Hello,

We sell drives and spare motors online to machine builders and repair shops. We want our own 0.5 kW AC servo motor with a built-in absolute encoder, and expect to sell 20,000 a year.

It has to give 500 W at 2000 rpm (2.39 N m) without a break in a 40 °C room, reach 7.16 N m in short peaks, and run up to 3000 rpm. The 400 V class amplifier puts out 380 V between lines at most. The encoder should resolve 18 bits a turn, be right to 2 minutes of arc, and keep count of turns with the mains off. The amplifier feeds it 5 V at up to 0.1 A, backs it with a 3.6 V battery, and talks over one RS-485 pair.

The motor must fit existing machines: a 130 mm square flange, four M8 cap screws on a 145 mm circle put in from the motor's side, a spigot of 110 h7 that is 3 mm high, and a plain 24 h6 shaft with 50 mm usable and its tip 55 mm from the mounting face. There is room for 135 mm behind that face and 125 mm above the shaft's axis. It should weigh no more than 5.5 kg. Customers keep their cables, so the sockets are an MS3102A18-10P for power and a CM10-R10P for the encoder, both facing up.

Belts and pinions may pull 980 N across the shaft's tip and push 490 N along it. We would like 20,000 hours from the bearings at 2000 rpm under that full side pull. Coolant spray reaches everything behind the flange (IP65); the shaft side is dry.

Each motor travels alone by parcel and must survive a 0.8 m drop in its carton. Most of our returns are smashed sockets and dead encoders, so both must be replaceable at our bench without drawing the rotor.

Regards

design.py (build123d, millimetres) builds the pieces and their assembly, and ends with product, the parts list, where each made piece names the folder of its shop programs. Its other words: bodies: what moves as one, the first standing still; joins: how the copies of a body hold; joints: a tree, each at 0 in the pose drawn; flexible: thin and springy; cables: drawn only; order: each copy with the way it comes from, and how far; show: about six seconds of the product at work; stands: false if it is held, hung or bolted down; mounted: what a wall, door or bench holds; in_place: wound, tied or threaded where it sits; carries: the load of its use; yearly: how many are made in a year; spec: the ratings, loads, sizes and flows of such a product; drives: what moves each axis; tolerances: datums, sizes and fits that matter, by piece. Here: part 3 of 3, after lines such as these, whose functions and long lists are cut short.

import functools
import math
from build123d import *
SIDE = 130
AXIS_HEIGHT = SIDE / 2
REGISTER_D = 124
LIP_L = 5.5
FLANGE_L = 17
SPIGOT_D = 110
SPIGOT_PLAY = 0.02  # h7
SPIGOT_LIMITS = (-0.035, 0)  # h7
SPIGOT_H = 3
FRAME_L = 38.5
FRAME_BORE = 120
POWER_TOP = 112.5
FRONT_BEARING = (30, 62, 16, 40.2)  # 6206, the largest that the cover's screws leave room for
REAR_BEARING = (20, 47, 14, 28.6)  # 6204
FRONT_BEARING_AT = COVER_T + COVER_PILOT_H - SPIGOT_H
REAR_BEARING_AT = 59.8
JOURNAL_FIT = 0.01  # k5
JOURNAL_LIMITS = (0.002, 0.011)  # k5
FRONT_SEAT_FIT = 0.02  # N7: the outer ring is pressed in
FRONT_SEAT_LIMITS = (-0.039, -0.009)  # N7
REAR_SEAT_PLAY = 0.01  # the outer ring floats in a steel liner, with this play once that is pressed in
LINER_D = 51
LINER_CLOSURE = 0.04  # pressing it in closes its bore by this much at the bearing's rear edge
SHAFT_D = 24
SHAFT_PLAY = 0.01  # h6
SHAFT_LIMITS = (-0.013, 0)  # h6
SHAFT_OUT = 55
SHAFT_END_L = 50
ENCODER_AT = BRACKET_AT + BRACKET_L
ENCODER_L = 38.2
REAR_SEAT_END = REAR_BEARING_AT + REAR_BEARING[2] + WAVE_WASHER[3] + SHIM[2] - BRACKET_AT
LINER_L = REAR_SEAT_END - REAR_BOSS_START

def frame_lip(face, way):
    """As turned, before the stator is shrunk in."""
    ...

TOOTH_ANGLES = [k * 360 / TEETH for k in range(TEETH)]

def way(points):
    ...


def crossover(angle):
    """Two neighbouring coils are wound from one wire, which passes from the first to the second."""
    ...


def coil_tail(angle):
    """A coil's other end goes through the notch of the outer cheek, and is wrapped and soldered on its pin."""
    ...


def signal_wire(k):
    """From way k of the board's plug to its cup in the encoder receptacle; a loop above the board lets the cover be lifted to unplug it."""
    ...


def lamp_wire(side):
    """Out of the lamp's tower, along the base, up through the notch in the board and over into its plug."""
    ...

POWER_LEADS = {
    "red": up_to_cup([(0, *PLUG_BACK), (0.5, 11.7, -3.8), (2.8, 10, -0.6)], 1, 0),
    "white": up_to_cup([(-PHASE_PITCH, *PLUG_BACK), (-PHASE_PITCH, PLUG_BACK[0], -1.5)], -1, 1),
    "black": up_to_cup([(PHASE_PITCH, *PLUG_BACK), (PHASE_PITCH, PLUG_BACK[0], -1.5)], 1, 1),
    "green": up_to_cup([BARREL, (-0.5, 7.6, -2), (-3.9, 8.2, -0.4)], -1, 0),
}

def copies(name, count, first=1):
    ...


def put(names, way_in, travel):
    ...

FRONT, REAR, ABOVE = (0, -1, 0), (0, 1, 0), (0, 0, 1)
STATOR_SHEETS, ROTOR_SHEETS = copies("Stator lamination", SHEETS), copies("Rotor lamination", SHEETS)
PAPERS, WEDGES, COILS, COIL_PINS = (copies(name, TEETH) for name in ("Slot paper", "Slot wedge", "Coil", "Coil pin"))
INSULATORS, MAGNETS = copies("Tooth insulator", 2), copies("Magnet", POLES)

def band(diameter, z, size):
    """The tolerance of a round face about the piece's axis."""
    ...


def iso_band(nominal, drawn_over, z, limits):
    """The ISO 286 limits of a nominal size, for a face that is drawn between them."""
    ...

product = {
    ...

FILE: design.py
    # Rails, all from the 400 V class servo amplifier, which also holds the overload trip and the emergency stop:
    #   U, V, W, 0 to 380 V between lines from its 540 V link (380 to 480 V mains), 1.5 A (4.5 A peak):
    #     power receptacle -> red, white and black leads, 0.5 mm2 ETFE, 600 V -> phase plug -> winding board -> pins -> four coils a phase -> star point on the board.
    #     The winding (4.5 ohm hot, 24 mH a phase, back-EMF 108 V a 1000 rpm) takes 236 V at the rated point (242 V at most, as on the plate),
    #     300 V for peak torque at 2000 rpm, and 350 V for 2.39 N m at 3000 rpm: no field weakening is needed up to there
    #   earth: power receptacle -> green lead, 0.5 mm2 -> ring terminal in an unpainted pocket of the rear bracket
    #   5 V, 0.1 A: encoder receptacle -> pigtail -> board plug -> 3.3 V for read head, lamp and transceiver
    #   2.5 V for processor, oscillator and the two magnetic latches that count turns: from the 5 V, or else from the amplifier's 3.6 V battery
    #     (20 uA with the optics off; it holds down to a cell of 3.1 V)
    #   RS-485 pair and shield: transceiver -> surge diodes -> board plug -> pigtail -> encoder receptacle
    #   lamp, 19 mA: transistor on the board -> lamp plug -> two wires
    # Receptacles and lamp come with their leads and plugs on, so nothing is soldered at final assembly
    "cables": [
        *[{"d": 1.3, "finish": f"{colour} plastic", "through": way(points)} for colour, points in POWER_LEADS.items()],
        *[{"d": 0.66, "finish": "copper", "through": way(crossover(a))} for a in TOOTH_ANGLES[::2]],
        *[{"d": 0.66, "finish": "copper", "through": way(coil_tail(a))} for a in TOOTH_ANGLES],
        *[{"d": 0.9, "finish": f"{colour} plastic", "through": way(signal_wire(k))} for k, colour in enumerate(("red", "black", "blue", "white", "orange", "green"))],
        *[{"d": 0.6, "finish": f"{colour} plastic", "through": way(lamp_wire(side))} for side, colour in ((1, "red"), (-1, "black"))],
    ],
    "order": [
        {"put": ["Frame-1"]},
        {"group": "stator", "steps": [
            {"put": STATOR_SHEETS[:1]}, *[put(sheet, REAR, 5) for sheet in STATOR_SHEETS[1:]],
            put(INSULATORS[0], FRONT, 10), put(INSULATORS[1], REAR, 10), put(COIL_PINS, REAR, 10), put(PAPERS, REAR, 45),
            {"put": COILS, "in_place": "wound"}, put(WEDGES, FRONT, 45)]},  # the wires between paired coils cross the slots at the rear
        put("@stator", REAR, 50),
        {"group": "star", "steps": [{"put": ["Winding board-1"]}, put(["Phase header-1", *copies("Phase pin", 3)], REAR, 5)]},
        put("@star", REAR, 10),
        put("Dowel-1", FRONT, 15), put("Dowel-2", REAR, 15), put("Frame O-ring-1", FRONT, 10), put("Frame O-ring-2", REAR, 10),
        {"group": "rear", "steps": [{"put": ["Rear bracket-1"]}, put("Bearing liner-1", FRONT, 25), put("Shim-1", FRONT, 25), put("Wave washer-1", FRONT, 25)]},
        put("@rear", REAR, 25),
        {"group": "core", "steps": [{"put": ROTOR_SHEETS[:1]}, *[put(sheet, REAR, 5) for sheet in ROTOR_SHEETS[1:]]]},
        {"group": "rotor", "steps": [
            {"put": ["Shaft-1"]}, put("Key-1", (-1, 0, 0), 10), put("@core", REAR, 70), put("Balance ring-1", REAR, 45),
            put(MAGNETS, REAR, 35), {"put": ["Magnet band-1"], "in_place": "wound"}, put(["Rear bearing inner-1", "Rear bearing outer-1"], REAR, 40)]},
        # The front bearing is pressed into the flange by its outer ring; the shaft is then pressed through it, with the inner ring on a tube: no force passes the balls
        {"group": "front", "steps": [
            {"put": ["Front flange-1"]}, put(["Front bearing inner-1", "Front bearing outer-1"], FRONT, 30), put("@rotor", REAR, 85),
            put("Circlip-1", FRONT, 65), put("Bearing cover-1", FRONT, 65), put(copies("Cover screw", 4), FRONT, 20)]},
        # Flange and rotor go in as one, between two centres in the shaft's ends (the rear one reaches through the bracket), which keep the magnets off the teeth
        put("@front", FRONT, 90), put(copies("Body screw", 4), FRONT, 75),
        {"group": "box", "steps": [
            {"put": ["Connector box-1"]}, put("Power gasket-1", ABOVE, 10), put(["Power receptacle-1", *copies("Power contact", 4)], ABOVE, 20), put(copies("Box screw", 4, 5), ABOVE, 30)]},
        put("Box gasket-1", ABOVE, 10), put(["Phase plug-1", *copies("Phase contact", 3)], ABOVE, 25), put("Earth terminal-1", ABOVE, 15), put("Earth screw-1", ABOVE, 20),
        put("@box", ABOVE, 20), put(copies("Box screw", 4), ABOVE, 35),
        put("Encoder base-1", REAR, 25), put(copies("Encoder screw", 3), REAR, 30), put("Lamp-1", REAR, 15),
        {"group": "hub", "steps": [{"put": ["Encoder hub-1"]}, put("Hub pin-1", REAR, 10)]},
        put("@hub", REAR, 20), put("Hub screw-1", REAR, 20),
        # The disc's tracks are centred under a camera while the shaft turns, and its glue is cured there by UV light
        put("Code disc-1", REAR, 10), put("Turn magnet-1", REAR, 10),
        {"group": "board", "steps": [{"put": ["Encoder board-1"]}, put(["Sensor-1", "Mask-1"], FRONT, 5), put("Board header-1", REAR, 5), put("Lamp header-1", REAR, 5)]},
        put("@board", REAR, 15), put(copies("Board screw", 3), REAR, 15), put("Lamp plug-1", REAR, 10), put("Board plug-1", REAR, 10),
        # Phasing: the shaft is driven, and the angles of the U phase's back-EMF and of the turn magnet against the disc's zero are written into the processor's EEPROM
        {"group": "lid", "steps": [
            {"put": ["Encoder cover-1"]}, put("Encoder O-ring-1", FRONT, 5), put("Signal gasket-1", ABOVE, 10),
            put(["Signal receptacle-1", *copies("Signal contact", 10)], ABOVE, 15), put(copies("Signal screw", 4), ABOVE, 15)]},
        put("@lid", REAR, 40), put(copies("Lid screw", 4), REAR, 45),
        put("Rating label-1", (-1, 0, 0), 5),
    ],
    "show": [{"move": {"shaft": 90}, "seconds": 0.8}, {"move": {"shaft": -90}, "seconds": 1.2}, {"move": {"shaft": 990}, "seconds": 3, "steady": True}, {"move": {"shaft": 1080}, "seconds": 1}],
    "tolerances": {
        "Frame": {"features": [band(2 * frame_lip(0, -1)[-1][0], -LIP_L / 2, "js6"), band(2 * frame_lip(FRAME_L, 1)[-1][0], FRAME_L + LIP_L / 2, "js6"), band(FRAME_BORE, FRAME_L / 2, "H6")]},
        "Front flange": {"features": [band(REGISTER_D, FLANGE_L - LIP_L + 1, "H6"), iso_band(SPIGOT_D, -SPIGOT_PLAY, -SPIGOT_H / 2, SPIGOT_LIMITS),
                                      iso_band(FRONT_BEARING[1], -FRONT_SEAT_FIT, FRONT_BEARING_AT + FRONT_BEARING[2] / 2, FRONT_SEAT_LIMITS)]},
        "Shaft": {"features": [iso_band(SHAFT_D, -SHAFT_PLAY, SHAFT_END_L / 2 - SHAFT_OUT, SHAFT_LIMITS),
                               iso_band(FRONT_BEARING[0], JOURNAL_FIT, FRONT_BEARING_AT + FRONT_BEARING[2] / 2, JOURNAL_LIMITS),
                               iso_band(REAR_BEARING[0], JOURNAL_FIT, REAR_BEARING_AT + REAR_BEARING[2] / 2, JOURNAL_LIMITS)]},
        "Rear bracket": {"features": [band(REGISTER_D, LIP_L - 1, "H6"), band(LINER_D, REAR_SEAT_END - LINER_L / 2, "H6")]},
        "Bearing liner": {"features": [band(REAR_BEARING[1] + REAR_SEAT_PLAY + LINER_CLOSURE, LINER_L / 2, "JS6")]},
    },
    "stands": False, "mounted": ["Front flange-1"],  # bolted to a machine by its flange
    "carries": [{"on": ["Shaft-1"], "newtons": 980}],
    "spec": {
        "size": [SIDE, SHAFT_OUT + ENCODER_AT + ENCODER_L, AXIS_HEIGHT + POWER_TOP], "grams": 4800, "volts": 400, "watts": 500,
        "mates": [["Front flange-1", "PCD 145"]],
        # The most that the shaft end may carry. At 2000 rpm the bearings last 20,000 h under 640 N at the tip or 790 N at the middle of the shaft end, and 5,500 h under a steady 980 N at the tip
        "loads": [{"on": "Shaft-1", "newtons": 980, "way": [0, 0, -1], "at": [0, -SHAFT_OUT, AXIS_HEIGHT]}, {"on": "Shaft-1", "newtons": 490, "way": list(REAR), "at": [0, -SHAFT_OUT, AXIS_HEIGHT]},
                  {"joint": "shaft", "newton_metres": 7.16}],
    },
}
